**Hand-over: feathered wind tunnel aircraft**

I visited a university flight group that studies how birds steer without an upright tail fin. They need a pigeon-sized, rudderless aircraft with real feathers, whose wings and tail change shape in the wind. It doesn't flap. They want two a year, and will build and mend them at a bench with hand tools and a pillar drill.

**Wings and tail**
- They supply pigeon feathers, 20 for each wing and 12 for the tail, with quills of about 2 mm.
- Span is at most 900 mm. Each wing draws in by itself; both together cut the span by at least 40 percent within half a second.
- The tail tilts 40° each way, moves 25° up, down and to each side, and opens from 35° or less to at least 130°.

**In the tunnel**
- Wind is 10 m/s. Allow 2.3 N of lift on each outer wing and 0.8 N downward on the tail.
- A robot arm holds the aircraft by an ISO 9409-1-31.5-4-M5 flange. It must yaw freely and roll 15° each way at any pitch from 6° to 18° nose up, turned by the air and not by its own weight.
- Cameras track reflective balls stuck to it.

**Later free flight**
- All-up weight is 300 g, including 27 g of their motors, propellers and controllers. The motors have four M2 holes on a 9 mm circle.

**On board**
- It carries their autopilot, 36 mm square with 3.2 mm holes on a 30.5 mm square. Its USB socket must be reachable with the body closed.
- Batteries are charged outside the tunnel hall, so the pack must come out without tools. One switch on the outside stops everything.

**Upkeep and price**
- Feathers break often. One should be changed within ten minutes.
- They can spend about 2,000 euros on parts for each aircraft, with no money for tooling.

# The design

**1. What the wind and the weight limit ask**

The outer wing's 2.3 N acts about 105 mm outboard of the wrist and 30 mm behind it. That bends the wrist with 2.3 × 109 = 251 N mm. The tail's 0.8 N acts 80 mm behind its deviation pin.

Without flight motors the aircraft may weigh 300 − 27 = 273 g. I allow 230 g for the support, so the tunnel unit's budget is 503 g.

**2. Two driven joints a wing, forty feathers that follow**

A servo for each wing feather would cost 40 × 2 g = 80 g, over a quarter of the 300 g limit. Instead, each wing has a driven wrist and a driven finger. The outermost feather is fixed to the finger. The others turn on 1 mm pins, and rubber rings from quill to quill share out the angles.

The wrist lies 108 mm along the wing panel and the finger 51 mm further. With feathers up to 196 mm long, the span is about 800 mm. Turning the wrist 40° and the finger 38° tucks it to about 420 mm.

**3. Lift goes into the hinges, not the servos**

Both axes stand normal to the wing panel, so lift puts no direct torque on their servos. It loads the pivots instead. The hand's two wrist bushings are 10.6 mm apart and carry 251 / 10.6 = 24 N each. The 2 mm steel dowel is gripped 3.7 mm from that force: 24 × 3.7 / 0.785 = 113 MPa, under half of soft steel's yield of about 250 MPa.

I rate each servo at a third of its stall torque.

| Axis | Needed, N mm | Rated, N mm |
|---|---|---|
| Wrist | 10 friction + 14 from the ring across it = 24, before drag | 46 |
| Finger | about 14, an estimate to be tested | 16 |
| Tail tilt, at 30° deviation | 0.8 × 80 × sin 30° = 32 | 43 |
| Tail elevation | 0.8 × 86 = 69 | 76 |
| Tail deviation | wire friction, to be tested | 46 |
| Tail spread | about 15, an estimate to be tested | 48 |

The finger has a 2 g servo, because it rides on the hand. A 13.5 mm lever on a 5.5 mm horn multiplies its torque by at least 2.45. The price is speed: at the linkage's slowest, 100°/s, the finger needs 0.38 s.

**4. A stiff frame under a paper skin**

The three top covers measure about 34,000 mm². In 1.2 mm nylon they would weigh 41 g; in 0.2 mm card, about 5 g. So card gives the shape, and a nylon frame of ribs, leading edge and spar takes the load.

The spar is 8 × 13 mm at the root, grooved from the front. It carries 2.3 × 216 = 497 N mm there, about 3 MPa. Stiffness matters more than strength, so the forearm has a deep front beam and a tie to the leading edge, which resist twist. I expect the tip to rise about 18 mm at full load, to be tested.

**5. Tail servos that roll with the tail**

With the elevation servo fixed in the body, a 45° tilt would carry the end of its rod 11.4 × sin 45° = 8 mm sideways and disturb the elevation. So four servos sit on a carrier that rolls with the tail. The fifth, fixed to the bulkhead, turns the carrier, and a 4 mm carbon tube passes the tilt on to a fork and cross block.

Elevation carries the air load, so it has a stiff 0.9 mm rod. Deviation and spread lie beyond further joints, where a straight rod can't follow. They use 0.3 mm wire in PTFE sheaths with slack bows.

**6. A ball beside the mass centre**

A pivot at the belly would sit about 40 mm below the mass centre. At 15° of roll the weight would then topple the aircraft with 2.7 N × 40 × sin 15° = 28 N mm. I put an 8 mm ball inside the body, just above the mass centre, and cut a port in the belly for its stud.

An oval skirt is the stop: 17° of roll each way, and 10° of pitch each side of 12° nose up. Below it, an 8 mm steel rod slopes down at 38° to the arm's adapter. With 4.6 N at the ball it bends about 1.6 mm.

**7. A flat-sided body that opens by hand**

The body is 60 mm wide, in 4 mm foam board, which needs no mould. The battery hangs on a magnetic door in the belly. The two boards sit above it, under a magnetic hatch, and the servo and radio leads plug in from above.

Seven servos at 0.6 A, two at 0.2 A and 0.5 A for the electronics make 5.1 A at stall, within the regulator's 6 A. The toggle switch passes through the right side, which also has two USB ports. Leads to the tilting servos have loops of slack.

**8. Processes for two a year without tooling**

Moulds can't be paid back over two aircraft a year, and the parts budget rules out milling the ribbed frame from solid.

- **Nylon powder printing (PA12):** frame, bones, levers, holders, motor mounts, servo carrier, tail joints and bearing, bulkhead, ball retainer, tray and probe pylon. Holes that must fit are printed 0.5 mm under size or solid, then drilled or reamed in a jig.
- **Laser cutting:** card covers and foam body. Curved pieces are rolled over a form.
- **Knife and punch:** PTFE slip sheets, which give off poisonous fumes under a laser.
- **Filament printing:** fairings, sting elbow, collar and arm adapter.
- **Wire bending:** five spring steel pushrods with a Z-bend at each end.
- **Turning:** brass bushings and the stainless ball stud. The sting rod is sawn from bar.
- **Board making:** the mixer board, with a fused, keyed plug for each servo.
- **Bought:** servos, dowels, screws, magnets, carbon tube, rings, battery, regulator, radios, sensors and markers.

**Order of assembly**

1. Glue the avionics tray and bearing foot into the belly by their tabs, and fit the boards.
2. Build the servo carrier, torque tube, fork, cross block and bulkhead as one unit. Fit the ball stud and set the unit in.
3. Fit the nose deck, probe and hoses, then glue on the sides.
4. Press the bushings into the bones. Fit servos, hands, fingers and pushrods to the wing frame.
5. Pin in the feathers, outermost first, and hook on the rings. Exchange rings until the quills lie at their drawn angles.
6. Screw the wing down, then fit the tail fan, covers, motor mounts and fairings.
7. Plug in the leads, close hatch and door, stick on the markers and join the sting.
8. Balance the aircraft by shifting the battery on its pad.

**Service:** each feather pin stands 2 mm proud below the bone. Pliers draw it, and the feather comes out with its holder. The outermost ones take longer. In the wing, glue would have to be cut at each change, so a second pin 3.5 mm further out keeps the holder from turning. Every wing holder has the hole for it, so one kind of spare fits all. In the tail, the holder carries a wire and a cover.

**Check against the brief**

- **Feathers:** met, 20 in each wing and 12 in the tail, on seats for 2 mm quills.
- **Span:** met, about 800 mm.
- **Tuck:** met, about 48 percent less span. Each wing has its own two servos, so it draws in alone.
- **Half a second:** 0.38 s at the servo's unloaded speed; to be tested in the wind.
- **Tail travel:** met for each motion alone, with 45° of tilt, 30° up, down and sideways, and a fan of 30° to 146°. The fully spread fan can brush the wing feathers from 25° of deviation when tilted, and the sting at full depression and tilt. So the mixer has to keep deviation to 20° while the fully spread fan is tilted, and halve the greatest depression at full tilt. Both are then under the 25° asked for; whether the group needs those postures is still open, and if so the fan or its place must change.
- **Air loads:** to be tested. Elevation (69 of 76 N mm) and finger (14 of 16) have little in hand. The wrist has 46 − 24 = 22 N mm left, enough for 0.2 N of drag at 105 mm, so the outer wing's drag has to be worked out. Any servo that falls short must give way to a stronger one.
- **Roll of 15°:** met from about 5° to 19° of pitch. Yaw is free.
- **Turned by the air alone:** missed when tucked, otherwise to be tested. Tucking moves the mass centre about 4 mm aft, so in still air the tucked aircraft rests on its stop. In wind the tail must trim about 13 N mm. With one wing tucked the mass centre also shifts sideways, and that rolling moment is still to be calculated. A counterweight that follows the wings would add weight, so I ask the group: may the tail carry this trim?
- **300 g in flight:** missed. I expect about 355 g with wiring and propulsion. The tunnel unit comes to about 541 g before wiring, against the 503 g budget. So 55 g and the weight of the motor switch must come out, first from the battery and satellite receiver, then from the nylon parts; the shares have to be worked out, and cost flying time and stiffness. A lighter battery lifts the mass centre, so the ball's height must then be set anew.
- **Arm flange, motor holes, autopilot holes and USB access:** met, with four M5 screws on a 31.5 mm circle, four M2 holes on 9 mm, a 30.5 mm square, and a 13 × 9.5 mm port beside the socket.
- **Camera markers:** met, 18 balls.
- **Battery out without tools:** met.
- **Outside switch:** met in the tunnel, where it carries 4.3 A at 7.4 V with all servos stalled; missed in flight. It is rated at 5 A, so the flight motors need a cut-off of their own. The same toggle must work it, through an electronic switch. Both this and the pack's protection board, whose 8 A limit could cut off the servos too, must be sized for the motors' current.
- **Feather change in ten minutes:** one pin and two rings for most feathers, two pins and one ring for the outermost of each wing; to be tested. Missed for the tail's outermost pair: their wires need ends that unhook by hand. The form of these has to be worked out, as the other side's sheath passes close to each eye. The rings' pull varies, so the angles are trimmed on the finished wing by exchanging rings.
- **Hand tools and pillar drill:** enough for drilling, fitting and mending, but printed, laser-cut and turned parts must be ordered in. The drilling jig and the rolling form aren't in the model yet.
- **2,000 euros:** not costed; the parts list must be priced before anything is ordered. Printed nylon, laser-cut sheet, small stock servos and the absence of tooling serve it.

The model below still lacks the lighter parts, the motors' switch and protection, the new ends of the tail's wires, the drilling jig and the rolling form. Until the first two are in, I can't release it for free flight. The rest must be in before any release, and the tunnel also waits for the group's answers on trim and on the tail's postures.

design.py (build123d, millimetres) builds the pieces and their assembly, and ends with product, the parts list, where each made piece names the folder of its shop programs. Its other words: bodies: what moves as one, the first standing still; joins: how the copies of a body hold; joints: a tree, each at 0 in the pose drawn; loops: pins that close a linkage; couples: gears, screws, belts and cables; cables: drawn only; order: each copy with the way it comes from, and how far; show: about six seconds of the product at work; stands: false if it is held, hung or bolted down; mounted: what a wall, door or bench holds; yearly: how many are made in a year; spec: the ratings, loads, sizes and flows of such a product; drives: what moves each axis; balances: it walks, flies, swims or balances. Part 1 of 4:

FILE: design.py
"""A rudderless aircraft with morphing feathered wings and tail, on its wind tunnel pivot.

Airframe axes: x to the right wing, y to the nose, z up, from the middle of the wing root's leading edge.
Wing panel axes: x outward from the root rib, y forward, z normal to the bones' middle plane.
"""

import cmath
import functools
import math

from build123d import *


# Attitude on the tunnel pivot
PITCH, ROLL = 12, 5
PIVOT, PIVOT_LIMIT = (0, -24, -5), 10  # the ball sits just above the centre of gravity
ROLL_COMMAND, ROLL_LIMIT = 15, 17  # each way from wings level: the roll that it tracks in the tunnel, and the stop
TILT, DEPRESSION, SPREAD = 28, 6, 73
TILT_LIMIT, ELEVATION_LIMIT, DEVIATION_LIMIT, FURLED = 45, 30, 30, 15
WRIST_TRAVEL, FINGER_TRAVEL = 40, 38  # the mixer moves them in step; together they tuck the span to 420 mm

# Wing skin: flats between rounded folds, each as slope, length at the root, length at the wrist, radius of the next fold
ROOT_X, CHORD, DIHEDRAL = 30, 150, 11
TIP_X, TIP_SWEEP, COVER_END, UNDER_END = 136, 19, 139, 123
UPPER = [(90, 2.2, 2.2, 3), (42, 7, 4.5, 8), (18, 14, 9, 34), (8, 20, 9, 68), (1, 24, 21, 235), (-5, 32, 45, 400), (-9.5, 0, 0, 0)]
LOWER = [(90, 2, 2.2, 3), (35, 4.5, 5, 10), (8, 13, 12, 90), (-2.5, 0, 0, 0)]
PAPER = 0.2
COVER_EDGE = [(58, -CHORD), (89, -82), (COVER_END, -59)]
COVER_NOTCH = (123.5, 9.5)  # room for the hand's prong as the wrist tucks
UNDER_EDGE = [(76, -52), (UNDER_END, -10)]

# Wing frame: each rib's x, and the y at which it meets the rear strip
RIBS = [(29.2, -139), (61, -119), (90, -75), (120, -52)]
RIB, RIB_DEPTH, REAR_RIB_DEPTH, STRIP_W, SHELL, NOSE_DEPTH, LAND_W, GLUE_LINE = 1.6, 2, 3, 5, 1.2, 6, 3, 0.08
WEB_Y, WEB_Z, WEB_R, GUSSET = -33, 4, 9, 4
BRACE_FOOT, BRACE_FORK, BRACE_D = (26, -3, 3), (0, -23, 10.2), 2.2
SPAR_Y, SPAR_W, SPAR_R, SPAR_L, SPAR_Z, SPAR_TIP_Z = -48, 8, 3, 50, (-3.5, 9.5), (-4, 7.5)
SPAR_WEB, SPAR_FLANGE = 2.5, 3.2  # a groove in its front lightens the spar
WRIST, FOREARM_ANGLE, FOREARM_L, FOREARM_W = (108, 2), 222, 80, 9
BONE, SLOT, PLAY = 6, 3.6, 0.2
BEAM_Y, BEAM_SIDE = (-5.6, 0.6), [(8, -4.3), (78, -4.3), (78, 7.2), (30, 7.2, 6), (21, BONE / 2), (8, BONE / 2)]  # the forearm's deep front
TIE_PLAN, TIE_TOP = [(77.5, 20), (77.5, 3), (87, 1), (87, -14), (93, -8), (93, 20)], 2.5
POST_AT, POST_D, POST_L, POST_BAND = (48, -47), 1.5, 30, 27
WRIST_SERVO_AT, RIB_POST_Y = (67, -9.7, -1.4), (-36, -10)

# Hand and finger
HAND_ANGLE, HAND_T, KNUCKLE_T, HUB_R = 6, 10, 12, 4.5
FINGER, FINGER_L, FINGER_HUB_R = (51, 1.5), 81, 4
HAND_LUG, FINGER_LEVER = (7, -76), (13.5, 100)  # radius and angle
HAND_LUG_Z, FINGER_LEVER_Z, LEVER_T = 5.9, 2.4, 1.2
BUSH_D, BUSH_L, BUSH_CHAMFER, BUSH_SEAT = 3.5, 1.4, 0.15, 3.45  # four at each joint
JOINT_PIN, PIN, BUSH_BORE = 2, 1, 2.03  # ISO 2338 dowels
PIN_L = 8  # a feather's pin is pressed in dry and stands proud below, where pliers draw it
LOCK_PIN_X = 3.5  # along the holder: a second pin keeps the outermost wing feather from turning
GLUE_GAP, FILAMENT_GAP = 0.2, 0.3  # play of a glued socket that stays as sintered, or as printed from filament

# Holes that are drilled or reamed after sintering, drawn a shade under their tools; the blank is sintered with them 0.5 under, or solid
DRAWN_UNDER = 0.01
PIN_SEAT, EYE_BORE, WIRE_EYE, CROSS_BORE, TUBE_BORE = [d - DRAWN_UNDER for d in (0.98, 1.1, 0.4, 2.05, 4.1)]
ROD_EYE, ELEVATION_ROD_EYE, JOINT_SEAT = [d - DRAWN_UNDER for d in (1.05, 0.95, 1.97)]
JOINT_CLEAR = 2.8 - 2 * DRAWN_UNDER
EYE_LAND = 0.4  # a pushrod's eye is countersunk from both sides, so the wire rocks in it without play
SCREW_D, SCREW_PILOT, SCREW_HOLE, SCREW_HEAD_ROOM = 2.2, 1.7, 2.5, 4.8
WING_SCREW_X, WING_BOSS_D, WING_SPIGOT_D, WING_SPIGOT_L = 21, 7.4, 6, 1.5

# Plans of the hand, the finger and their covers: corners as x, y and radius
HAND_PLAN = [(-4.4, -4.4, 4), (4.4, -4.4), (4.4, -7.5), (47, -7.5, 8), (55.5, -1, 4), (55, 5.5, 3), (45, 7.5), (42, 14, 3),
             (42, 18), (3, 18), (-3, 15.2, 8), (-10, 11), (-8.5, 9), (-3, 8, 2), (-4.4, 2)]
HUMP_PLAN = [(0, -3), (9, -3, 3), (24, 3, 2), (24, 8, 2), (3, 8, 2)]
FINGER_PLAN = [(0, -2.5), (5, -2.5), (8.5, -6, 1.5), (33.5, 2.5, 1), (33.5, 7.5), (4, 7.5, 1), (0, 3)]
HAND_COVER_PLAN = [(6, -4.5), (10, -4.5), (25.5, 2), (25.5, 8.3), (43, 7.5), (54, 4), (56, -46, 4), (35, -51, 60), (-4, -61, 3), (0, -14), (6, -10)]
FINGER_COVER_PLAN = [(7, 8.5), (7, -8), (-4, -48, 3), (30, -42, 100), (68, -30, 20), (FINGER_L, 5.4)]
HAND_COVER_R, HAND_LEAD_Y = 200, 7.2

# Feather pins, innermost first, each in its own bone's axes
FOREARM_PINS = [(12.5 + 7 * k, 2) for k in range(9, -1, -1)]
HAND_PINS = [(6.5 + 7.2 * k, -5) for k in range(6)]
FINGER_PINS = [(9 + 6 * k, -3 + 2.5 * k) for k in range(4)]

# Remiges: quill's angle when spread, length, bow, outer and inner vane
REMIGES = {
    "S10": (-96, 116, 9, 10, 11), "S9": (-93, 119, 11, 10, 13), "S8": (-88, 121, 13, 10, 14), "S7": (-84, 122, 13, 10, 15),
    "S6": (-79, 124, 16, 10, 15), "S5": (-75, 126, 16, 11, 16), "S4": (-71, 130, 19, 11, 16), "S3": (-67, 133, 21, 12, 17),
    "S2": (-59, 135, 23, 12, 18), "S1": (-50, 138, 23, 13, 19), "P1": (-46, 142, 23, 11, 22), "P2": (-40, 151, 22, 10, 21),
    "P3": (-35, 160, 20, 9, 20), "P4": (-29, 169, 20, 9, 19), "P5": (-24, 177, 18, 8, 18), "P6": (-19, 184, 19, 7, 18),
    "P7": (-14, 186, 32, 7, 18), "P8": (-10, 196, 42, 6, 17), "P9": (-3, 195, 50, 5, 17), "P10": (2, 189, 55, 4, 16),
}
# Orthodontic elastics, tuned so that the quills rest at those angles: the band pin's distance along each quill,
# and the bore and grade of the ring that runs inward from it
LIGHT, MEDIUM = 0.7, 1.3  # newtons, when drawn out to three bores
BANDS = {
    "S10": (23.5, 3.2, MEDIUM), "S9": (27.5, 4.8, LIGHT), "S8": (27.5, 6.4, MEDIUM), "S7": (27.5, 6.4, MEDIUM),
    "S6": (27.5, 6.4, MEDIUM), "S5": (27.5, 6.4, MEDIUM), "S4": (27.5, 6.4, MEDIUM), "S3": (27.5, 6.4, MEDIUM),
    "S2": (25.5, 6.4, LIGHT), "S1": (20.5, 7.9, MEDIUM), "P1": (27.5, 9.5, LIGHT), "P2": (27.5, 6.4, MEDIUM),
    "P3": (23.5, 4.8, LIGHT), "P4": (24.5, 6.4, MEDIUM), "P5": (25.5, 6.4, MEDIUM), "P6": (20.5, 4.8, MEDIUM),
    "P7": (21.5, 9.5, LIGHT), "P8": (20.5, 4.8, LIGHT), "P9": (24, 6.4, LIGHT), "P10": (22, 4.8, LIGHT),
}
QUILL_D, QUILL_Z, QUILL_FROM, CALAMUS, VANE_T = 2, 0.4, 7, 29, 0.12
TWIST, DROOP, CAMBER = 6, 1.5, 4
EYE_D, EYE_H, TONGUE_L, TONGUE_T = 2.8, 3.1, 17, 0.8
SCARF_L = 9  # each quill is pared to a scarf
SLEEVE_FROM, SLEEVE_L, SLEEVE_WALL = 6, 13, 0.22
BAND_PIN_D, BAND_PIN_L, FILM = 0.5, 4, 0.08

# Rectrices, middle first: the pin's x, length, outer and inner vane
RECTRICES = [(2.8, 132, 16, 18), (5.9, 132, 15, 20), (9, 133, 15, 20), (12.1, 134, 14, 21), (15.2, 134, 13, 21), (18.3, 133, 8, 21)]
FAN_R, FAN_CENTRE, FAN_NOSE, JAW_DROP = 26, 6, (0, 3.6, 2.4), 2
SPREAD_LEVER, DEVIATION_LEVER, LEVER_W, SIDE_COVER_Z = (7.5, 139), 7, 2.6, 2.4
FAN_WEB, FAN_GUIDE_Y = 5, -5.6  # the spread sheaths cross in the web, one above the other

# Tail drive, along the tilt axis
TAIL_Z, CROSS_Y, CROSS_OFFSET, CROSS_W, CROSS_R, FORK_W, YOKE_Z = -17, -162, 6, 4, 2.6, 8, (4.6, 6.8)
TUBE_D, TUBE_FRONT, TUBE_L, BEARING_Y, BEARING_W = 4, -139.5, 15, -147, 3
FOOT_L, FOOT_EDGE, FOOT_SCREW_X, FOOT_SCREW_Z, FOOT_TAB, FOOT_TAB_Y = 5.6, 2.8, 10.5, (TAIL_Z - 6.5, TAIL_Z - 1.5), (4, 8), -140
CARRIER_FRONT, CARRIER_LIP, CARRIER_H, FIRST_EAR = -56, 1.8, 7.6, -60
ELEVATION_EYE, ELEVATION_PAD, DEVIATION_GUIDE = (2.6, 0, 11.4), 1.5, (0.5 - DEVIATION_LEVER, 4.5, 0)
GUIDE_SLOPE = 15  # the deviation sheath ends level with the elevation axis and slopes down toward its servo, so its way hardly changes as the tail rises
SHEATH_D, SHEATH_BORE, WIRE_D = 1.2, 1.4, 0.3  # thick-walled PTFE tube, 0.4 inside
TILT_SCREW_R, TILT_HORN_W, TILT_LUG_W, TILT_LUG_T = (7.5, 11.5), 4, 6.4, 4.5

# Servos: origin on the output's axis, at the underside of the ears
SERVO_L, SERVO_W, SERVO_DOWN, SERVO_UP, SERVO_AXIS = 21.6, 8, 13.5, 3.5, 4
EARS_L, EAR_T, EAR_PITCH, EAR_PILOT, EAR_HOLE = 29, 1, 25.6, 1.25, 1.7
SERVO_MID = SERVO_AXIS - SERVO_L / 2
EAR_X = (SERVO_MID - EAR_PITCH / 2, SERVO_MID + EAR_PITCH / 2)
HORN_R, HORN_Z, HORN_T, HORN_W, HORN_SCREW_D, HORN_SCREW_H = 6.5, 7, 1, 3, 3, 0.7
MICRO_L, MICRO_H, MICRO_HORN_R, MICRO_HORN_Z, MICRO_AT = 16, 13.5, 5.5, 6.5, (13, 11.5)
JOG, ROD_BEND, ROD_TAIL = 4.6, 2, 3.5  # the Z-bend at a pushrod's end
WRIST_ROD, FINGER_ROD, ELEVATION_ROD = 41, 40, 44.8

# Body of foam board: corners of the side view as y, z, radius
FOAM, TAPER_Y, TAPER_R, BODY_END, END_HALF = 4, -75, 60, -160, 17
NOSE_TIP = (101, -27, 0)
BACK = [(2, 1, 0), (63, -2.3, 80), (101, -13, 17), NOSE_TIP]
BELLY = [NOSE_TIP, (101, -41, 15), (60, -48, 140), (-68, -48, 90), (BODY_END, -30, 0)]
FLANK = [(ROOT_X, 110, 0), (ROOT_X, TAPER_Y, TAPER_R), (END_HALF, BODY_END, 0)]  # in plan
SADDLE = [(BODY_END, -5, 16), (-123, -1.5, 0), (-123, -24, 3.4), (-116, -24, 3.4), (-116, 1, 0)]
HATCH_L, HATCH_NECK, HATCH_GAP = 50.6, 12, 0.3  # the deck over the boards lies in the sides' edges, and lifts off by the hood
DOOR_SIZE, DOOR_Y, DOOR_R, DOOR_NOTCH = (44, 64), 15, 3, (16, 12)  # the battery comes out with this door in the belly
MAGNET_D, MAGNET_T, MAGNET_POST_D, DOOR_MAGNET_PITCH, HATCH_MAGNET = 3, 2, 5, (36, 55), (22.5, 25.5)
BELLY_PORT, BELLY_PORT_Y = (42, 38), -41  # clear of the stud and the elbow all round
HOOD, HOOD_T = [(53, -1.7, 0), (53, 45, 22), (-30, 32, 200), (-88, 13.5, 0)], 0.5
DECK_Z, DECK_FRONT, DECK_SKIRT, DECK_R = -2.5, -141, 20, 0.8
PROBE_Z, PROBE_D, PROBE_TIP, PYLON_Y = 3, 2.5, 160, 68
STUB_Y, STUB_END, HOSE_D, HOSE_SLOT = (66, 72), -14, 3, 4.5  # total and static stubs, for silicone hose 2 x 3
MOTOR_AT, FAIRING_D, FAIRING_L = (81.5, 20, -3), 15, 9.5
MOUNT_D, MOUNT_TAIL_D, MOUNT_SPIGOT, MOUNT_FLANGE, MOUNT_L, MOUNT_SCREW = 13, 10, 2, 1.5, 19.5, (0, 5.3, -15)
MOTOR_PCD, MOTOR_HOLE, MOTOR_HEAD_ROOM, MOTOR_SCREW_ROOM, MOTOR_SHAFT_ROOM = 9, 2.2, 4.2, 5.5, 4  # a 1106 motor's four M2 x 4 button-head screws

# Bulkhead
WALL_T, FLANGE_T, WING_POST_D, WING_POST_L, LEAD_NOTCH_X, LEAD_NOTCH_Z = 3, 1.4, 8.4, 11, (7.5, 16.4), -10.8
FLOOR_Z = BELLY[2][1] + FOAM
TAB_T, TAB_Z, BULKHEAD_TAB_Y = 2.6, (FLOOR_Z - FOAM + PLAY, FLOOR_Z + 2.8), (-59, -50)
FLANGE = [(-53.5, -7), (-36, -7, 2), (-36, -24, 4), (-48, FLOOR_Z), (-60, FLOOR_Z), (-68, -41, 2), (-68, -23, 2), (-53.5, -20, 3)]

# Avionics
BOARD_Z, BOARD_T = -20.3, 1.6
TRAY_Z, TRAY_Y, TRAY_TAB_Y, TRAY_WINDOW = (-24, -22.6), (-20.2, 58.5), (-23, -18), (15, 22)
AUTOPILOT_Y, AUTOPILOT_SIZE, AUTOPILOT_PITCH, AUTOPILOT_HOLE, AUTOPILOT_PILOT = 40, 36, 30.5, 3.2, 2.3
PORT_SIZE, PORT_PITCH = (10.8, 4.3, 5), (13, 8.5)  # JST GH
MIXER_Y, MIXER_SIZE, MIXER_SCREW, MODULE_Y = 1, (50, 40), (21.5, -1), -10.3
PLUG_ROWS, PLUG_PITCH, PLUG_POLE, PLUG_H = (7.6, 16), 10, 2, 8  # JST PH
USB_PORT, CONNECTOR_SIZE = (13, 9.5), (20, 2.8, 7.8)  # a micro USB plug's body is 10.6 x 8.5 at most
BATTERY_SIZE, BATTERY_PAD = (30, 56, 14), (25, 60, 1.5)
BATTERY_Y = 13  # the pack is shifted on its hook-and-loop pad to trim the balance
PROTECTION_SIZE, BATTERY_PLUG_SIZE, BALANCE_PLUG_SIZE = (16, 41, 3.5), (10.2, 21, 5.2), (9.8, 7.8, 4)  # XT30 and JST XH
SWITCH_AT, SWITCH_CASE, SWITCH_D, SWITCH_BUSH, SWITCH_PIVOT, SWITCH_THROW = (-58, -34), (13.2, 7.9, 9.7), 6, 9, 6.9, 25  # M6 x 0.75
SWITCH_LEVER, SWITCH_TAGS, SWITCH_TAG_L, SWITCH_WELL = 12.6, (0, -4.7), 4.2, 13
BARB_D, BARB_X, BARB_Z, BARB_END = 3.2, 2.2, 4.5, 11  # MS4525DO
SATELLITE_Y, SATELLITE_HOLE = -43, (9, -24)

# Ball joint
BALL_D, BALL_PLAY, NECK_D, STUD_D, STUD_L, STUD_THREAD, THREAD_L = 8, 0.4, 3, 5, 52, 4, 8
NECK_END, NECK_R, CONE_END, RELIEF_W, TOMMY_AT, TOMMY_D = 7, 1, 12, 1.6, 49, 1.5
SOCKET_SIZE, SOCKET_H, SOCKET_SCREW_X, RETAINER_T, RETAINER_PEG = (28, 14), 7, 10.5, 2.5, (6, 3.8)
SKIRT_L, SKIRT_WALL = 14.5, 1.4

# Tunnel sting
ELBOW_L, ELBOW_BACK, ELBOW_DROP, ELBOW_GRIP = 21, 7, 58, 20
STING_SLOPE, STING_D, STING_L = 38, 8, 400
ADAPTER_D, ADAPTER_L, ADAPTER_GRIP, COLLAR_AT, COLLAR_L = 42, 45, 30, 345, 14
# The arm's tool flange is ISO 9409-1-31.5-4-M5, and takes M5 x 40 cap screws on washers
ADAPTER_PCD, ADAPTER_HOLE, ADAPTER_HEAD_ROOM, ADAPTER_SEAT, ADAPTER_SPIGOT = 31.5, 5.5, 10.5, 32, (19.9, 3)
DOWEL_D, DOWEL_L, DOWEL_IN, DOWEL_SEAT = 5, 12, 8, 4.97 - DRAWN_UNDER
INSERT_D, INSERT_L = 5, 8  # M4 threaded insert, drawn at its hole's size: the knurl stands out beyond that
PIVOT_HEIGHT = ELBOW_DROP + (STING_L + ADAPTER_L - ADAPTER_GRIP) * math.sin(math.radians(STING_SLOPE)) + ADAPTER_D / 2 * math.cos(math.radians(STING_SLOPE))


def polar(radius, angle, z=0):
    return Vector(radius * math.cos(math.radians(angle)), radius * math.sin(math.radians(angle)), z)


def spot(place, *point):
    return (place * Pos(*point)).position


def way(place, *direction):
    return spot(place, *direction) - place.position


def block(x, y, z, mode=Mode.ADD):
    """A box between two values on each axis."""
    with Locations((sum(x) / 2, sum(y) / 2, sum(z) / 2)):
        Box(abs(x[1] - x[0]), abs(y[1] - y[0]), abs(z[1] - z[0]), mode=mode)


def bar(start, end, d, mode=Mode.ADD):
    """A round bar or bore between two points."""
    run = Vector(end) - Vector(start)
    add(Solid.make_cylinder(d / 2, run.length, Plane(start, z_dir=run)), mode=mode)


def bore(start, end, d, lead=0.3):
    """A bore with a lead-in at its mouth."""
    bar(start, end, d, Mode.SUBTRACT)
    add(Solid.make_cone(d / 2 + lead, d / 2, lead, Plane(start, z_dir=Vector(end) - Vector(start))), mode=Mode.SUBTRACT)


def rod_eye(centre, along, d, thickness):
    """A pushrod's eye through a lever: a short land between two countersinks."""
    for side in (1, -1):
        bore(Vector(centre) + Vector(along) * (side * thickness / 2), centre, d, (thickness - EYE_LAND) / 2)


def outline(corners):
    """A sketch through corners (u, v) or (u, v, radius)."""
    with BuildSketch() as sketch:
        with BuildLine():
            Polyline(*[c[:2] for c in corners], close=True)
        make_face()
        for u, v, *radius in corners:
            if radius and radius[0]:
                fillet(sketch.vertices().sort_by_distance((u, v, 0))[0], radius[0])
    return sketch.sketch


def prism(sketch, low, high, plane=Plane.XY):
    with BuildPart() as solid:
        extrude(plane.offset(low) * sketch, high - low, dir=plane.z_dir)
    return solid.part


def mirrored(part, about=Plane.XZ):
    with BuildPart() as left:
        mirror(part, about)
    return left.part


AIRFRAME = Pos(0, 0, PIVOT_HEIGHT) * Rot(PITCH, 0, 0) * Rot(0, ROLL, 0) * Pos(-Vector(PIVOT))
PANEL = Pos(ROOT_X, 0, 0) * Rot(0, -DIHEDRAL, 0)
FOREARM = PANEL * Pos(*WRIST) * Rot(0, 0, FOREARM_ANGLE)
HAND = PANEL * Pos(*WRIST) * Rot(0, 0, HAND_ANGLE)
DIGIT = HAND * Pos(*FINGER)
WRIST_SERVO = PANEL * Plane(WRIST_SERVO_AT, (1, 0, 0), (0, 1, 0)).location
FINGER_SERVO = Plane((*MICRO_AT, 0), (-1, 0, 0), (0, 1, 0)).location
MOTOR = PANEL * Plane(MOTOR_AT, (1, 0, 0), (0, 1, 0)).location
CARRIER = Pos(0, 0, TAIL_Z) * Rot(0, -TILT, 0)
CROSS = CARRIER * Pos(0, CROSS_Y, 0) * Rot(DEPRESSION, 0, 0)
FAN = CROSS * Pos(0, -CROSS_OFFSET, 0)
TILT_SERVO = Plane((0, CARRIER_FRONT + HORN_Z - HORN_T / 2, TAIL_Z), (1, 0, 0), (0, -1, 0)).location
SPREAD_SERVO = Plane((SERVO_W / 2 + 0.1, FIRST_EAR - EAR_X[1], CARRIER_H / 2), (0, 1, 0), (0, 0, 1)).location
DEVIATION_SERVO = Plane((0, FIRST_EAR - EAR_X[1] - EAR_PITCH, -CARRIER_H / 2), (0, 1, 0), (0, 0, -1)).location
ELEVATION_SERVO = Plane((0, FIRST_EAR - EAR_X[1] - 2 * EAR_PITCH, CARRIER_H / 2 + ELEVATION_PAD), (0, 1, 0), (0, 0, 1)).location
SPREAD_GUIDE = (SERVO_W / 2 + HORN_R, FIRST_EAR - 22, CARRIER_H / 2 + HORN_Z + 0.8)
CARRIER_GUIDE = (0.5 - HORN_R, FIRST_EAR - EAR_PITCH - 18, -CARRIER_H / 2 - HORN_Z + 0.8)
DEVIATION_STOP = Pos(DEVIATION_GUIDE) * Rot(-GUIDE_SLOPE, 0, 0)
BALL = Pos(0, 0, PIVOT_HEIGHT)
STING = Pos(0, -ELBOW_BACK, -ELBOW_DROP) * Rot(90 + STING_SLOPE, 0, 0)
TAPER = math.degrees(math.atan2(ROOT_X - END_HALF, TAPER_Y - BODY_END))


# ---------------------------------------------------------------- wing skin and frame

def flats(rows, side, swept):
    """The planes of the skin's flats, facing out: side 1 is the top, -1 the underside."""
    root = Vector(ROOT_X, 0, 0)
    tip = Vector(TIP_X, TIP_SWEEP, (TIP_X - ROOT_X) * math.tan(math.radians(DIHEDRAL))) if swept else Vector(TIP_X, 0, 0)
    planes = []
    for slope, at_root, at_tip, _ in rows:
        aft = Vector(0, -math.cos(math.radians(slope)), side * math.sin(math.radians(slope)))
        planes.append(Plane(root, z_dir=aft.cross(tip - root) * side))
        root, tip = root + aft * at_root, tip + aft * (at_tip if swept else at_root)
    return planes


def on_flat(plane, x, y):
    """The place on a flat that lies over a point of the plan."""
    return Plane(plane.intersect(Axis((x, y, 0), (0, 0, 1))), Vector(0, 1, 0).cross(plane.z_dir), plane.z_dir).location


def fold_axis(a, b, radius):
    """The axis of the rounded fold between two flats."""
    along, u, v = a.z_dir.cross(b.z_dir), a.z_dir.dot(a.origin) - radius, b.z_dir.dot(b.origin) - radius
    return Axis((b.z_dir.cross(along) * u + along.cross(a.z_dir) * v) / along.dot(along), along)


def round_folds(solid, planes, radii, inset):
    """Trims the solid back to the planes and rounds the folds between them."""
    for plane in planes:
        solid = solid.split(plane.offset(-inset), Keep.BOTTOM)
    for a, b, radius in zip(planes, planes[1:], radii):
        axis, r = fold_axis(a, b, radius), radius - inset + 0.002
        centre, rays = axis.position - axis.direction * 300, (a.z_dir, (a.z_dir + b.z_dir).normalized(), b.z_dir)
        arc, beyond = [centre + n * r for n in rays], [centre + n * (1.5 * r + 1) for n in rays]
        ridge = Face(Wire([Edge.make_three_point_arc(*arc), *Wire.make_polygon([arc[0], *beyond, arc[2]], close=False).edges()]))
        solid = solid.cut(Solid.extrude(ridge, axis.direction * 600)).solid()
    return solid


@functools.cache
def skin(inset, swept=True, rear=False):
    """The solid wing, less an inset all round: the right panel, or the straight middle; or only what lies behind the spar."""
    x0, x1 = (ROOT_X - 2, COVER_END + 1) if swept else (-ROOT_X - 2, ROOT_X + 2)
    solid = Solid.make_box(x1 - x0, CHORD + 41, 80, Plane((x0, -CHORD - 1, -30)))
    if rear:
        solid = solid.split(Plane.XZ.offset(5 - SPAR_Y), Keep.TOP)
    first = 3 if rear else 0
    for rows, side in ((UPPER, 1), (LOWER, -1)):
        solid = round_folds(solid, flats(rows, side, swept)[first:], [r[3] for r in rows[first:]], inset)
    return solid


@functools.cache
def half_skin(inset, side, swept=True):
    """All that lies under the top skin, or over the lower one."""
    x0, x1 = (ROOT_X - 2, COVER_END + 1) if swept else (-ROOT_X - 2, ROOT_X + 2)
    rows = UPPER if side > 0 else LOWER
    solid = Solid.make_box(x1 - x0, CHORD + 41, 80, Plane((x0, -CHORD - 1, -30)))
    return round_folds(solid, flats(rows, side, swept), [r[3] for r in rows], inset)


def paper_skin(plan, side, swept):
    with BuildPart() as cover:
        add(half_skin(0, side, swept))
        add(half_skin(PAPER, side, swept), mode=Mode.SUBTRACT)
        add(prism(outline(plan), -40, 60), mode=Mode.INTERSECT)
        with Locations(PANEL if swept else Pos()):
            block((-60, 160), (-10, 40), (side * 0.05, -side * 70), Mode.SUBTRACT)  # ends at the leading edge
    return cover.part


def make_centre_cover():
    half = ROOT_X - 0.05
    with BuildPart() as cover:
        add(paper_skin([(-half, 5), (-half, -CHORD), (half, -CHORD), (half, 5)], 1, False))
        with Locations(on_flat(flats(UPPER, 1, False)[3], *SATELLITE_HOLE)):  # the satellite receiver's lead
            Box(11, 4.4, 2, mode=Mode.SUBTRACT)
        with Locations(*[on_flat(flats(UPPER, 1, False)[4], side * WING_SCREW_X, SPAR_Y) for side in (1, -1)]):  # for the wing screws
            Cylinder(2.4, 2, mode=Mode.SUBTRACT)
    return cover.part


def make_wing_cover_r():
    return paper_skin([(ROOT_X, 30), (ROOT_X, -CHORD), *COVER_EDGE, (COVER_END, COVER_NOTCH[1]), COVER_NOTCH, (COVER_NOTCH[0], 30)], 1, True)


def make_wing_cover_l():
    return mirrored(make_wing_cover_r(), Plane.YZ)


def make_under_cover_r():
    with BuildPart() as cover:
        add(paper_skin([(ROOT_X + 0.3, 30), (ROOT_X + 0.3, UNDER_EDGE[0][1]), *UNDER_EDGE, (UNDER_END, 30)], -1, True))
        bar(spot(MOTOR, *MOUNT_SCREW), spot(MOTOR, 0, 0, MOUNT_SCREW[2]), SCREW_HOLE + 0.5, Mode.SUBTRACT)
    return cover.part


def make_under_cover_l():
    return mirrored(make_under_cover_r(), Plane.YZ)


def rib(x, end, swept, closed, start=30):
    """A bow under the top skin; a closed rib also has a lower chord and a web round the spar."""
    with BuildPart() as window:
        add(skin(PAPER + RIB_DEPTH, swept) if closed else half_skin(PAPER + RIB_DEPTH, 1, swept))
        if closed:
            middle = (WEB_Y, WEB_Z + (x - ROOT_X) * math.tan(math.radians(DIHEDRAL)))
            with BuildSketch(Plane.YZ):  # the nose window ends in a round
                with Locations(middle):
                    Rectangle(CHORD, 80, align=(Align.MAX, Align.CENTER))
                    Circle(WEB_R, mode=Mode.SUBTRACT)
            extrude(amount=COVER_END, mode=Mode.SUBTRACT)
    with BuildPart() as bow:
        add(skin(PAPER, swept))
        block((x - RIB / 2, x + RIB / 2), (end + 1.5, start), (-30, 50), Mode.INTERSECT)
        add(window.part, mode=Mode.SUBTRACT)
        if closed:  # deeper chords behind the spar
            add(skin(PAPER + REAR_RIB_DEPTH, swept, rear=True), mode=Mode.SUBTRACT)
    return bow.part


def lining(plan, swept, top_only, inset=PAPER):
    """A thin wall just under the skin, within an outline in plan."""
    with BuildPart() as wall:
        add(half_skin(inset, 1, swept) if top_only else skin(inset, swept))
        add(prism(outline(plan), -40, 60), mode=Mode.INTERSECT)
        add(half_skin(inset + SHELL, 1, swept) if top_only else skin(inset + SHELL, swept), mode=Mode.SUBTRACT)
    return wall.part


def leading_y(x):
    return TIP_SWEEP * (x - ROOT_X) / (TIP_X - ROOT_X)


def spar():
    """A deep bar with round edges that tapers to the forearm, grooved from the front on both sides of the wing screw."""
    rear, front = SPAR_Y - SPAR_W / 2, SPAR_Y + SPAR_W / 2
    stations = [(Plane.YZ, SPAR_Z), (Plane.YZ.offset(ROOT_X), SPAR_Z), (Plane(PANEL * Plane.YZ.offset(SPAR_L).location), SPAR_TIP_Z)]
    (low, high), (tip_low, tip_high) = [(z[0] + SPAR_FLANGE, z[1] - SPAR_FLANGE) for z in (SPAR_Z, SPAR_TIP_Z)]
    with BuildPart() as beam:
        for plane, z in stations:
            with BuildSketch(plane):
                with Locations((SPAR_Y, sum(z) / 2)):
                    RectangleRounded(SPAR_W, z[1] - z[0], SPAR_R)
        loft(ruled=True)
        block((RIB / 2, WING_SCREW_X - 5), (rear + SPAR_WEB, front), (low, high), Mode.SUBTRACT)
        groove = outline([(4, low, 1.5), (SPAR_L - 8, tip_low, 1.5), (SPAR_L - 8, tip_high, 1.5), (4, high, 1.5)])
        add(PANEL * prism(groove, -front, -rear - SPAR_WEB, Plane.XZ), mode=Mode.SUBTRACT)
    return beam.part


@functools.cache
def make_wing_frame():
    rear = [(ROOT_X, RIBS[0][1]), *RIBS[1:-1], (RIBS[-1][0] + RIB / 2, RIBS[-1][1])]
    gussets = [(x + k * GUSSET, leading_y(x + k * GUSSET) - NOSE_DEPTH - (0 if k else GUSSET)) for x, _ in RIBS[1:3] for k in (-1, 0, 1)]
    boss_foot, boss_top = [Vector(WING_SCREW_X, SPAR_Y, z) for z in SPAR_Z]
    with BuildPart() as frame:
        # Leading edge with a gusset to each inner rib, ribs and rear strip
        add(lining([(0, 5), (0, -NOSE_DEPTH), (ROOT_X, -NOSE_DEPTH), (ROOT_X, 5)], False, False))
        add(lining([(ROOT_X, 30), (ROOT_X, -NOSE_DEPTH), *gussets, (UNDER_END, leading_y(UNDER_END) - NOSE_DEPTH), (UNDER_END, 30)], True, False))
        for k, (x, end) in enumerate(RIBS):
            add(rib(x, end, swept=k > 0, closed=k < 2))
        add(lining([(0, RIBS[0][1]), rear[0], (ROOT_X, RIBS[0][1] + STRIP_W), (0, RIBS[0][1] + STRIP_W)], False, True))
        add(lining([*rear, (rear[3][0], rear[3][1] + STRIP_W + 1), *[(x - 3.5, y + 3.5) for x, y in rear[2:0:-1]], (ROOT_X, RIBS[0][1] + STRIP_W)], True, True))
        # Lands along the root rib, a glue line below the covers' inner edges
        for start, end, top_only in ((2 - NOSE_DEPTH, UNDER_EDGE[0][1], False), (UNDER_EDGE[0][1], RIBS[0][1] + STRIP_W - 1, True)):
            add(lining([(ROOT_X, start), (ROOT_X, end), (ROOT_X + LAND_W, end), (ROOT_X + LAND_W, start)], True, top_only, PAPER + GLUE_LINE))
        # Middle rib, which forks toward the leading edge
        add(rib(0, RIBS[0][1], swept=False, closed=False, start=BRACE_FORK[1] + 1.5))
        block((0, RIB / 2), (RIBS[0][1] + STRIP_W, SPAR_Y - SPAR_R), (1.6, 3.4))
        bar(BRACE_FOOT, BRACE_FORK, BRACE_D)
        # Spar, with the boss that centres it on the bulkhead
        add(spar())
        bar(boss_foot, boss_top, WING_BOSS_D)
        bar(boss_foot, boss_foot - (0, 0, WING_SPIGOT_L), WING_SPIGOT_D)
        bore(boss_top, boss_foot - (0, 0, WING_SPIGOT_L), SCREW_HOLE)
        # Forearm, with a tie to the leading edge that also bears the motor mount, and a post up to each outer rib
        with Locations(FOREARM):
            block((0, FOREARM_L), (-FOREARM_W / 2, FOREARM_W / 2), (-BONE / 2, BONE / 2))
            Cylinder(FOREARM_W / 2, BONE)
        add(FOREARM * prism(outline(BEAM_SIDE), -BEAM_Y[1], -BEAM_Y[0], Plane.XZ))
        add(PANEL * prism(outline(TIE_PLAN), -BONE - 2, TIE_TOP) & skin(PAPER))
        bar(spot(MOTOR, *MOUNT_SCREW), spot(MOTOR * Pos(MOUNT_SCREW), 0, -11.5, 0), SCREW_PILOT, Mode.SUBTRACT)
        for (x, _), y in zip(RIBS[2:], RIB_POST_Y):
            foot = (x - ROOT_X) * math.tan(math.radians(DIHEDRAL)) + 2.5
            block((x - RIB / 2, x + RIB / 2), (y - 2, y + 2), (foot, foot + (7.5 if y < -20 else 6)))
        # Lugs for the wrist servo's ears
        with Locations(WRIST_SERVO):
            block((EAR_X[0] - 2.2, EAR_X[0] + 1.8), (-2.5, 2.5), (-8, 0))
            block((EAR_X[0] - 1.2, EAR_X[0] + 1.8), (-2.5, 1), (-37, -8))
            block((EAR_X[1] - 1.8, EAR_X[1] + 2.4), (-2.5, 2.5), (-18.5, 0))
        for x in EAR_X:
            bar(spot(WRIST_SERVO, x, 0, 0), spot(WRIST_SERVO, x, 0, -5), EAR_PILOT, Mode.SUBTRACT)
            bar(spot(WRIST_SERVO, x, 0, 5), spot(WRIST_SERVO, x, 0, 30), 4.4, Mode.SUBTRACT)  # the screwdriver's way
        # Feather slot, pin holes, wrist bearing and the seat of the band post
        with Locations(FOREARM):
            block((FOREARM_PINS[-1][0] - 3, FOREARM_PINS[0][0] + 2.6), (0, 9), (-SLOT / 2, SLOT / 2), Mode.SUBTRACT)
            block((FOREARM_PINS[0][0], FOREARM_L + 2), (2, 9), (-SLOT / 2, SLOT / 2), Mode.SUBTRACT)
        pin_bores(FOREARM, FOREARM_PINS)
        bush_seats(FOREARM, BONE / 2, JOINT_SEAT)
        bar(spot(PANEL, *POST_AT, QUILL_Z), spot(PANEL, POST_AT[0], POST_AT[1] - 10, QUILL_Z), POST_D + GLUE_GAP, Mode.SUBTRACT)
        split(bisect_by=Plane.YZ)
        mirror(about=Plane.YZ)
    return frame.part


def bush_seats(place, half, between):
    """A seat for a bushing in each outer face; the bore between them grips the dowel in an inner bone, and clears it in the hand."""
    bar(spot(place, 0, 0, -half), spot(place, 0, 0, half), between, Mode.SUBTRACT)
    for side in (1, -1):
        bore(spot(place, 0, 0, side * half), spot(place, 0, 0, side * (half - BUSH_L)), BUSH_SEAT, 0.2)


def pin_bores(place, pins, top=BONE / 2):
    """Through holes for feather pins, which go in from below."""
    for x, y in pins:
        bore(spot(place, x, y, -BONE / 2), spot(place, x, y, top), PIN_SEAT, 0.2)


def make_motor_mount_r():
    """For flight a motor is screwed to the flange from behind, before the mount goes on the wing."""
    seat = Vector(MOUNT_SCREW)
    with BuildPart() as mount:
        with BuildSketch(Plane.XZ):
            with BuildLine():
                Polyline((0, -MOUNT_L), (0, 0), (MOUNT_D / 2, 0), (MOUNT_D / 2, -MOUNT_SPIGOT), (FAIRING_D / 2, -MOUNT_SPIGOT), (FAIRING_D / 2, -MOUNT_L / 2))
                TangentArc((FAIRING_D / 2, -MOUNT_L / 2), (MOUNT_TAIL_D / 2, -MOUNT_L), tangent=(0, -1))
                Line((MOUNT_TAIL_D / 2, -MOUNT_L), (0, -MOUNT_L))
            make_face()
        revolve(axis=Axis.Z)
        add(MOTOR.inverse() * skin(0), mode=Mode.SUBTRACT)
        # Each screw is laid into an open pocket, and its key goes through the tail
        with BuildSketch(Plane.XY.offset(-MOUNT_FLANGE)):
            with PolarLocations(MOTOR_PCD, 4, 45):
                SlotCenterToCenter(MOTOR_PCD, MOTOR_HEAD_ROOM)
        extrude(amount=-MOTOR_SCREW_ROOM, mode=Mode.SUBTRACT)
        with PolarLocations(MOTOR_PCD / 2, 4, 45):
            Hole(MOTOR_HOLE / 2)
        bar((0, 0, 0), (0, 0, -1), MOTOR_SHAFT_ROOM, Mode.SUBTRACT)
        bar(seat, seat - (0, FAIRING_D / 2, 0), SCREW_HOLE, Mode.SUBTRACT)
        bar(seat, seat + (0, FAIRING_D / 2, 0), SCREW_HEAD_ROOM, Mode.SUBTRACT)
    return mount.part


def make_motor_mount_l():
    return mirrored(make_motor_mount_r())


def make_fairing():
    with BuildPart() as fairing:
        with BuildSketch(Plane.XZ):
            Ellipse(FAIRING_D / 2, FAIRING_L)
            Rectangle(FAIRING_D, FAIRING_L, align=Align.MIN, mode=Mode.INTERSECT)
            Polygon((0, 0), (MOUNT_D / 2 + 0.05, 0), (MOUNT_D / 2 + 0.05, MOUNT_SPIGOT), (0, FAIRING_L - 1.5), align=None, mode=Mode.SUBTRACT)
        revolve(axis=Axis.Z)
    return fairing.part


# ---------------------------------------------------------------- hand and finger

@functools.cache
def make_hand_r():
    gap, lug = BONE / 2 + PLAY, polar(*HAND_LUG)
    with BuildPart() as hand:
        # A flat bone with an elliptical leading edge that falls back toward the finger
        with BuildSketch(Plane.YZ.offset(-14)):
            with Locations((10.5, 0)):
                Ellipse(6, HAND_T / 2)
                Rectangle(30, HAND_T, align=(Align.MAX, Align.CENTER))
        extrude(amount=72, dir=(1, -0.05, 0))
        add(prism(outline(HAND_PLAN), -HAND_T, HAND_T), mode=Mode.INTERSECT)
        # Knuckle round the wrist, with the pushrod's lug and the hump over the servo
        Cylinder(HUB_R, KNUCKLE_T)
        add(prism(outline(HUMP_PLAN), 0, KNUCKLE_T / 2))
        add(prism(outline([(-1.5, -3), (lug.X - 2.4, lug.Y - 2.2, 2), (lug.X + 2.2, lug.Y - 2.2, 2), (3.8, -2)]), HAND_LUG_Z - LEVER_T / 2, HAND_LUG_Z + LEVER_T / 2))
        rod_eye(polar(*HAND_LUG, HAND_LUG_Z), (0, 0, 1), ROD_EYE, LEVER_T)
        # Forks for the forearm and the finger
        Cylinder(FOREARM_W / 2 + 0.3, 2 * gap, mode=Mode.SUBTRACT)
        for turn in (0, WRIST_TRAVEL + 1):
            with Locations(Rot(0, 0, FOREARM_ANGLE - HAND_ANGLE + turn)):
                block((0, 20), (-FOREARM_W / 2 - 0.3, FOREARM_W / 2 + 0.3), (-gap, gap), Mode.SUBTRACT)
        block((FINGER[0] - 5.5, 60), (-10, 20), (-gap, gap), Mode.SUBTRACT)
        bush_seats(Pos(), KNUCKLE_T / 2, JOINT_CLEAR)
        bush_seats(Pos(*FINGER), HAND_T / 2, JOINT_CLEAR)
        # Feather slot; the pins go in from below
        block((3, 50), (-10, -3), (-SLOT / 2, SLOT / 2), Mode.SUBTRACT)
        block((4.4, 46), (-10, -3.4), (-BONE / 2, -KNUCKLE_T), Mode.SUBTRACT)
        pin_bores(Pos(), HAND_PINS, HAND_T / 2)
        # Pocket for the finger servo, and an open slit that its lead is laid into, plug and all
        with Locations(FINGER_SERVO):
            block((SERVO_AXIS - MICRO_L - 0.1, SERVO_AXIS + 0.1), (-SERVO_W / 2 - 0.1, SERVO_W / 2 + 0.1), (-MICRO_H, 8), Mode.SUBTRACT)
            block((SERVO_AXIS - MICRO_L - 0.1, SERVO_AXIS + 0.1), (-6, 6), (-1.5, 8), Mode.SUBTRACT)
        block((-8, MICRO_AT[0] - SERVO_AXIS), (HAND_LEAD_Y - 0.9, HAND_LEAD_Y + 0.9), (-KNUCKLE_T, 1), Mode.SUBTRACT)
        block((MICRO_AT[0] - SERVO_AXIS - 0.9, MICRO_AT[0] - SERVO_AXIS), (HAND_LEAD_Y, 20), (-KNUCKLE_T, 1), Mode.SUBTRACT)
    return hand.part


def make_hand_l():
    return mirrored(make_hand_r())


@functools.cache
def make_finger_r():
    outermost = Pos(*FINGER_PINS[-1]) * Rot(0, 0, REMIGES["P10"][0] - HAND_ANGLE)
    with BuildPart() as finger:
        # Tapering spar ahead of the outermost quill
        with BuildSketch(Plane.YZ.offset(6)):
            add(outline([(6.5, -BONE / 2), (12.5, -BONE / 2, 2.4), (12.5, BONE / 2, 2.4), (6.5, BONE / 2)]))
        with BuildSketch(Plane.YZ.offset(FINGER_L)):
            add(outline([(4, 0), (7.5, 0, 1), (7.5, BONE / 2, 1), (4, BONE / 2)]))
        loft(ruled=True)
        # Hub, feather plate and lever
        Cylinder(FINGER_HUB_R, BONE)
        add(prism(outline(FINGER_PLAN), -BONE / 2, BONE / 2))
        with BuildSketch(Plane.XY.offset(FINGER_LEVER_Z)):
            SlotCenterPoint(polar(FINGER_LEVER[0] / 2, FINGER_LEVER[1]), polar(*FINGER_LEVER), 4)
        extrude(amount=LEVER_T / 2, both=True)
        rod_eye(polar(*FINGER_LEVER, FINGER_LEVER_Z), (0, 0, 1), ROD_EYE, LEVER_T)
        bush_seats(Pos(), BONE / 2, JOINT_SEAT)
        # Feather slot; its front wall backs the outermost holder
        wall = [tuple(spot(outermost, x, EYE_D / 2 + 0.02))[:2] for x in (58, -3)]
        add(prism(outline([(6.8, -9), (wall[0][0], -9), *wall, (6.8, -1.6)]), -SLOT / 2, SLOT / 2), mode=Mode.SUBTRACT)
        pin_bores(Pos(), [*FINGER_PINS, tuple(spot(outermost, LOCK_PIN_X, 0, 0))[:2]])
    return finger.part


def make_finger_l():
    return mirrored(make_finger_r())


HAND_COVER_FOLD = [Plane((0, -14, HAND_T / 2 + PAPER), z_dir=Vector(0, 0, 1).rotate(Axis.X, fall)) for fall in (0, 1.5)]


def make_hand_cover_r():
    stock = Solid.make_box(80, 90, 12, Plane((-10, -70, -2)))
    with BuildPart() as cover:
        add(round_folds(stock, HAND_COVER_FOLD, [HAND_COVER_R], 0))
        add(round_folds(stock, HAND_COVER_FOLD, [HAND_COVER_R], PAPER), mode=Mode.SUBTRACT)
        add(prism(outline(HAND_COVER_PLAN), 0, 10), mode=Mode.INTERSECT)
    return cover.part


def make_hand_cover_l():
    return mirrored(make_hand_cover_r())


def make_finger_cover():
    with BuildPart() as cover:
        with BuildSketch():
            add(outline(FINGER_COVER_PLAN))
        extrude(amount=PAPER / 2, both=True)
    return cover.part


def slip_sheet(pins):
    with BuildPart() as film:
        with BuildSketch():
            with Locations(((pins[0][0] + pins[-1][0]) / 2, pins[0][1])):
                SlotCenterToCenter(abs(pins[0][0] - pins[-1][0]), 3.6)
            with Locations(*pins):
                Circle(PIN / 2 + 0.1, mode=Mode.SUBTRACT)
        extrude(amount=FILM / 2, both=True)
    return film.part


def make_forearm_slip_sheet():
    return slip_sheet([(x, 0) for x, _ in FOREARM_PINS])


def make_hand_slip_sheet():
    return slip_sheet([(x, 0) for x, _ in HAND_PINS])


def make_bushing():
    """Knurled outside, to bite in the nylon."""
    with BuildPart() as bush:
        Cylinder(BUSH_D / 2, BUSH_L)
        chamfer(bush.edges().filter_by(GeomType.CIRCLE).sort_by(Axis.Z)[-1], BUSH_CHAMFER)
        Hole(BUSH_BORE / 2)
    return bush.part


# ---------------------------------------------------------------- feathers

def scarf(z):
    return Plane((QUILL_FROM, 0, z + QUILL_D / 2), z_dir=(QUILL_D, 0, SCARF_L))


def quill_seat(z):
    """A stub as thick as the quill, running out in a scarf on a tongue."""
    low, start, sides = z - QUILL_D / 2, QUILL_FROM - 2, (-QUILL_D / 2, QUILL_D / 2)
    with BuildPart() as seat:
        bar((start, 0, z), (TONGUE_L, 0, z), QUILL_D)
        block((start, TONGUE_L), sides, (low, z))
        split(bisect_by=scarf(z), keep=Keep.BOTTOM)
        block((start, TONGUE_L), sides, (low - TONGUE_T, low))
    return seat.part


def make_wing_holder():
    with BuildPart() as holder:
        Cylinder(EYE_D / 2, EYE_H)
        block((0, SLEEVE_FROM - 0.5), (-EYE_D / 2, EYE_D / 2), (-EYE_H / 2, EYE_H / 2))
        add(quill_seat(QUILL_Z))
        Hole(EYE_BORE / 2)
        with Locations((LOCK_PIN_X, 0)):  # used by the outermost feather only
            Hole(PIN_SEAT / 2)
    return holder.part


def make_quill_sleeve():
    with BuildPart() as sleeve:
        with BuildSketch(Plane.YZ.offset(SLEEVE_FROM)):
            for wall, mode in ((SLEEVE_WALL, Mode.ADD), (0, Mode.SUBTRACT)):
                with Locations((0, QUILL_Z)):
                    Circle(QUILL_D / 2 + wall, mode=mode)
                    Rectangle(QUILL_D + 2 * wall, QUILL_D / 2 + TONGUE_T + wall, align=(Align.CENTER, Align.MAX), mode=mode)
        extrude(amount=SLEEVE_L)
    return sleeve.part


def make_tail_holder():
    with BuildPart() as holder:
        Cylinder(EYE_D / 2, EYE_H)
        block((0, QUILL_FROM), (-1.2, 1.2), (-EYE_H / 2, EYE_H / 2))
        add(quill_seat(0))
        Hole(EYE_BORE / 2)
    return holder.part


def make_spread_lever_r():
    with BuildPart() as lever:
        add(make_tail_holder())
        with BuildSketch():
            SlotCenterPoint(polar(SPREAD_LEVER[0] / 2, SPREAD_LEVER[1]), polar(*SPREAD_LEVER), LEVER_W)
            with Locations(polar(*SPREAD_LEVER)):
                Circle(WIRE_EYE / 2, mode=Mode.SUBTRACT)
        extrude(amount=LEVER_T / 2, both=True)
        # An angle that backs the outer quill and carries the side cover
        block((4, 26), (QUILL_D / 2, 2.1), (-EYE_H / 2, SIDE_COVER_Z))
        block((5, 26), (-1.2, 2.1), (SIDE_COVER_Z - 1, SIDE_COVER_Z))
        Hole(EYE_BORE / 2)
    return lever.part


def make_spread_lever_l():
    return mirrored(make_spread_lever_r())


def feather(length, bow, outer, inner, z, blunt, late=0, lie=(DROOP, TWIST)):
    """A quill along x; the vane is twisted so that it lies over its outer neighbour and under its inner one."""
    run = length - CALAMUS
    vane = Plane(Pos(CALAMUS, 0, z) * Rot(0, lie[0], 0) * Rot(lie[1], 0, 0))

    def beside(t, offset):
        return Vector(run * t, -bow * t * t) + Vector(2 * bow * t, run).normalized() * offset

    widths = [(0.16, 0.6), (0.36, 0.92), (0.6, 1), (0.82, 0.75 + 0.22 * blunt), (0.95 + 0.012 * blunt, 0.4 + 0.35 * blunt)]
    first = max(late, 0.05)
    lead = [beside(t, outer * w * min(1, (t - late) / 0.3 if late else 1)) for t, w in widths if t > first + 0.1]
    trail = [beside(t, -inner * w) for t, w in widths]
    with BuildPart() as plume:
        for t in (-0.01, 0.07, 0.2, 0.35, 0.5, 0.65, 0.8, 0.96):  # rachis
            with BuildSketch(Plane(vane.from_local_coords(beside(t, 0)), vane.y_dir, vane.x_dir)):
                half, high = 0.95 - 0.7 * t, 0.85 if t < 0 else 0.32 - 0.2 * t
                Polygon((half, 0), (0, high), (-half, 0), (0, -high), align=None)
        loft(ruled=True)
        add(Solid.make_cylinder(QUILL_D / 2, CALAMUS - QUILL_FROM - 1, Plane((CALAMUS, 0, z), z_dir=(-1, 0, 0))).split(scarf(z), Keep.TOP))
        with BuildSketch(vane):
            with BuildLine():
                Spline(beside(first, 0.2), *lead, beside(1, 0), *trail[::-1], beside(0.05, -0.2))
                Polyline(beside(0.05, -0.2), *([beside(first / 2, 0)] if late else []), beside(first, 0.2))
            make_face()
        extrude(amount=VANE_T / 2, both=True)
    return plume.part


def wing_lie(name):
    """Droop and twist of a wing vane; the camber grows from the root to the wrist."""
    camber = polar(CAMBER * min(1, list(REMIGES).index(name) / 8), REMIGES[name][0])
    return DROOP - camber.Y, TWIST + camber.X

@functools.cache
def make_wing_feather(name, side):
    if side == "L":
        return mirrored(make_wing_feather(name, "R"))
    (_, length, bow, outer, inner), band_at = REMIGES[name], BANDS[name][0]
    with BuildPart() as plume:
        add(feather(length, bow, outer, inner, QUILL_Z, min(1, (225 - length) / 90), 0.14 if name == "P10" else 0, wing_lie(name)))
        bar((band_at, 0, -3), (band_at, 0, 3), BAND_PIN_D + 0.05, Mode.SUBTRACT)
    return plume.part


@functools.cache
def make_tail_feather(number, side):
    if side == "L" and number > 1:
        return mirrored(make_tail_feather(number, "R"))
    _, length, outer, inner = RECTRICES[number - 1]
    with BuildPart() as plume:
        add(feather(length, 1.5 * (number - 1), outer, inner, 0, 1.2, lie=tail_lie(number, side)))
    return plume.part if side == "R" else mirrored(plume.part)


def tail_lie(number, side):
    """Droop and twist of a tail vane: the middle pair lie flat on top, the left one uppermost."""
    return (DROOP, TWIST) if number > 1 else (DROOP - 1, 0) if side == "R" else (DROOP - 2, 0)


# ---------------------------------------------------------------- tail

def make_servo_carrier():
    half, top, rail, seat = SERVO_W / 2 + 0.2, CARRIER_H / 2, 1.2, CARRIER_FRONT - HORN_T
    ears = [FIRST_EAR - k * EAR_PITCH for k in range(4)]
    with BuildPart() as carrier:
        # A ladder: the two spread servos abreast, then deviation and elevation in line
        block((-2 * half - rail, 2 * half + rail), (CARRIER_FRONT + CARRIER_LIP, ears[1] - 1.8), (-top, top))
        block((-half - rail, half + rail), (ears[1], TUBE_FRONT), (-top, top))
        for k, width in enumerate((2 * half, half, half)):
            block((-width, width), (ears[k] - 1.8, ears[k + 1] + 1.8), (-top, top), Mode.SUBTRACT)
        for y in ears[2:]:  # pads lift the elevation servo to its lever
            block((-half, half), (y - 1.8, y + 1.8), (top, top + ELEVATION_PAD))
        with Locations(*[(side * SPREAD_SERVO.position.X, y) for side in (1, -1) for y in ears[:2]], *[(0, y) for y in ears[1:]]):
            Hole(EAR_PILOT / 2)
        # Socket of the torque tube
        bar((0, TUBE_FRONT, 0), (0, BEARING_Y + BEARING_W / 2 + PLAY, 0), TUBE_D + 2.6)
        bore((0, BEARING_Y + BEARING_W / 2 + PLAY, 0), (0, TUBE_FRONT, 0), TUBE_BORE)
        # The tilt servo's horn lies in a pocket, and is screwed to a lug
        block((-TILT_LUG_W / 2, TILT_LUG_W / 2), (seat, seat - TILT_LUG_T), (-top, -TILT_SCREW_R[1] - 2.2))
        add(prism(Rot(0, 0, -90) * horn_arm(TILT_SCREW_R[1], TILT_HORN_W, PLAY), -CARRIER_FRONT - CARRIER_LIP, -seat, Plane.XZ), mode=Mode.SUBTRACT)
        bar((0, seat, 0), (0, seat - HORN_SCREW_H - PLAY, 0), HORN_SCREW_D + 2 * PLAY, Mode.SUBTRACT)
        for r in TILT_SCREW_R:
            bore((0, seat, -r), (0, seat - TILT_LUG_T, -r), EAR_PILOT - DRAWN_UNDER, 0.2)
        # Posts that hold the three sheaths
        for x, y, z in (SPREAD_GUIDE, (-SPREAD_GUIDE[0], *SPREAD_GUIDE[1:]), CARRIER_GUIDE):
            block((x - 1.6, x + 1.6), (y - 2, y + 2), (0, z + math.copysign(1.6, z)))
            bar((x, y - 2, z), (x, y + 2, z), SHEATH_BORE, Mode.SUBTRACT)
    return carrier.part


def make_tail_fork():
    mouth = BEARING_Y - BEARING_W / 2 - PLAY - CROSS_Y
    with BuildPart() as fork:
        bar((-FORK_W / 2, 0, 0), (FORK_W / 2, 0, 0), 2 * CROSS_R)
        block((-FORK_W / 2, FORK_W / 2), (0, 7), (-CROSS_R, CROSS_R))
        bar((0, 5, 0), (0, mouth, 0), TUBE_D + 2.4)
        block((-CROSS_W / 2 - PLAY, CROSS_W / 2 + PLAY), (-4, 4.5), (-4, 4), Mode.SUBTRACT)
        bore((0, mouth, 0), (0, TUBE_FRONT - TUBE_L - CROSS_Y, 0), TUBE_BORE)
        bore((-FORK_W / 2, 0, 0), (FORK_W / 2, 0, 0), CROSS_BORE, 0.2)
    return fork.part


def make_cross_block():
    (ex, _, ez), (gx, _, gz), half = ELEVATION_EYE, DEVIATION_GUIDE, CROSS_W / 2
    stop = [spot(DEVIATION_STOP, 0, y, 0) for y in (-2, 2)]
    low, high = Vector(0, -CROSS_OFFSET, -EYE_H / 2 - JAW_DROP), Vector(0, -CROSS_OFFSET, EYE_H / 2)
    with BuildPart() as cross:
        bar((-half, 0, 0), (half, 0, 0), 2 * CROSS_R)
        block((-half, half), (-CROSS_OFFSET, 0), (low.Z, high.Z))
        bar(low, high, CROSS_W)
        # A yoke with the elevation lever on the right and the deviation sheath's stop on the left
        block((-half, half), (-half, half), (0, YOKE_Z[1]))
        block((gx, ex + LEVER_T / 2), (-half, half), YOKE_Z)
        add(prism(outline([(-half, YOKE_Z[0]), (half, YOKE_Z[0]), (half, ez + half, 1.6), (-half, ez + half, 1.6)]), ex - LEVER_T / 2, ex + LEVER_T / 2, Plane.YZ))
        add(prism(outline([(-1, YOKE_Z[1]), (ex, YOKE_Z[1]), (ex, ez - half), (ex - LEVER_T / 2, ez - half)]), -half, half, Plane.XZ))  # gusset
        hanger = [(-half, YOKE_Z[1]), (-half, YOKE_Z[0]), (stop[0].Y, gz + 1.6), *[(end.Y, end.Z) for end in stop], (stop[1].Y, YOKE_Z[1])]
        add(prism(outline(hanger), gx - 1.6, gx + 1.6, Plane.YZ))
        add(DEVIATION_STOP * prism(outline([(-1.6, 0), (-1.6, -1.6, 1.5), (1.6, -1.6, 1.5), (1.6, 0)]), -2, 2, Plane.XZ))
        rod_eye(ELEVATION_EYE, (1, 0, 0), ELEVATION_ROD_EYE, LEVER_T)
        bar(*[spot(DEVIATION_STOP, 0, y, 0) for y in (-2.5, 2.5)], SHEATH_BORE, Mode.SUBTRACT)
        bar((-half, 0, 0), (half, 0, 0), CROSS_BORE, Mode.SUBTRACT)
        bar(low, high, CROSS_BORE, Mode.SUBTRACT)
    return cross.part
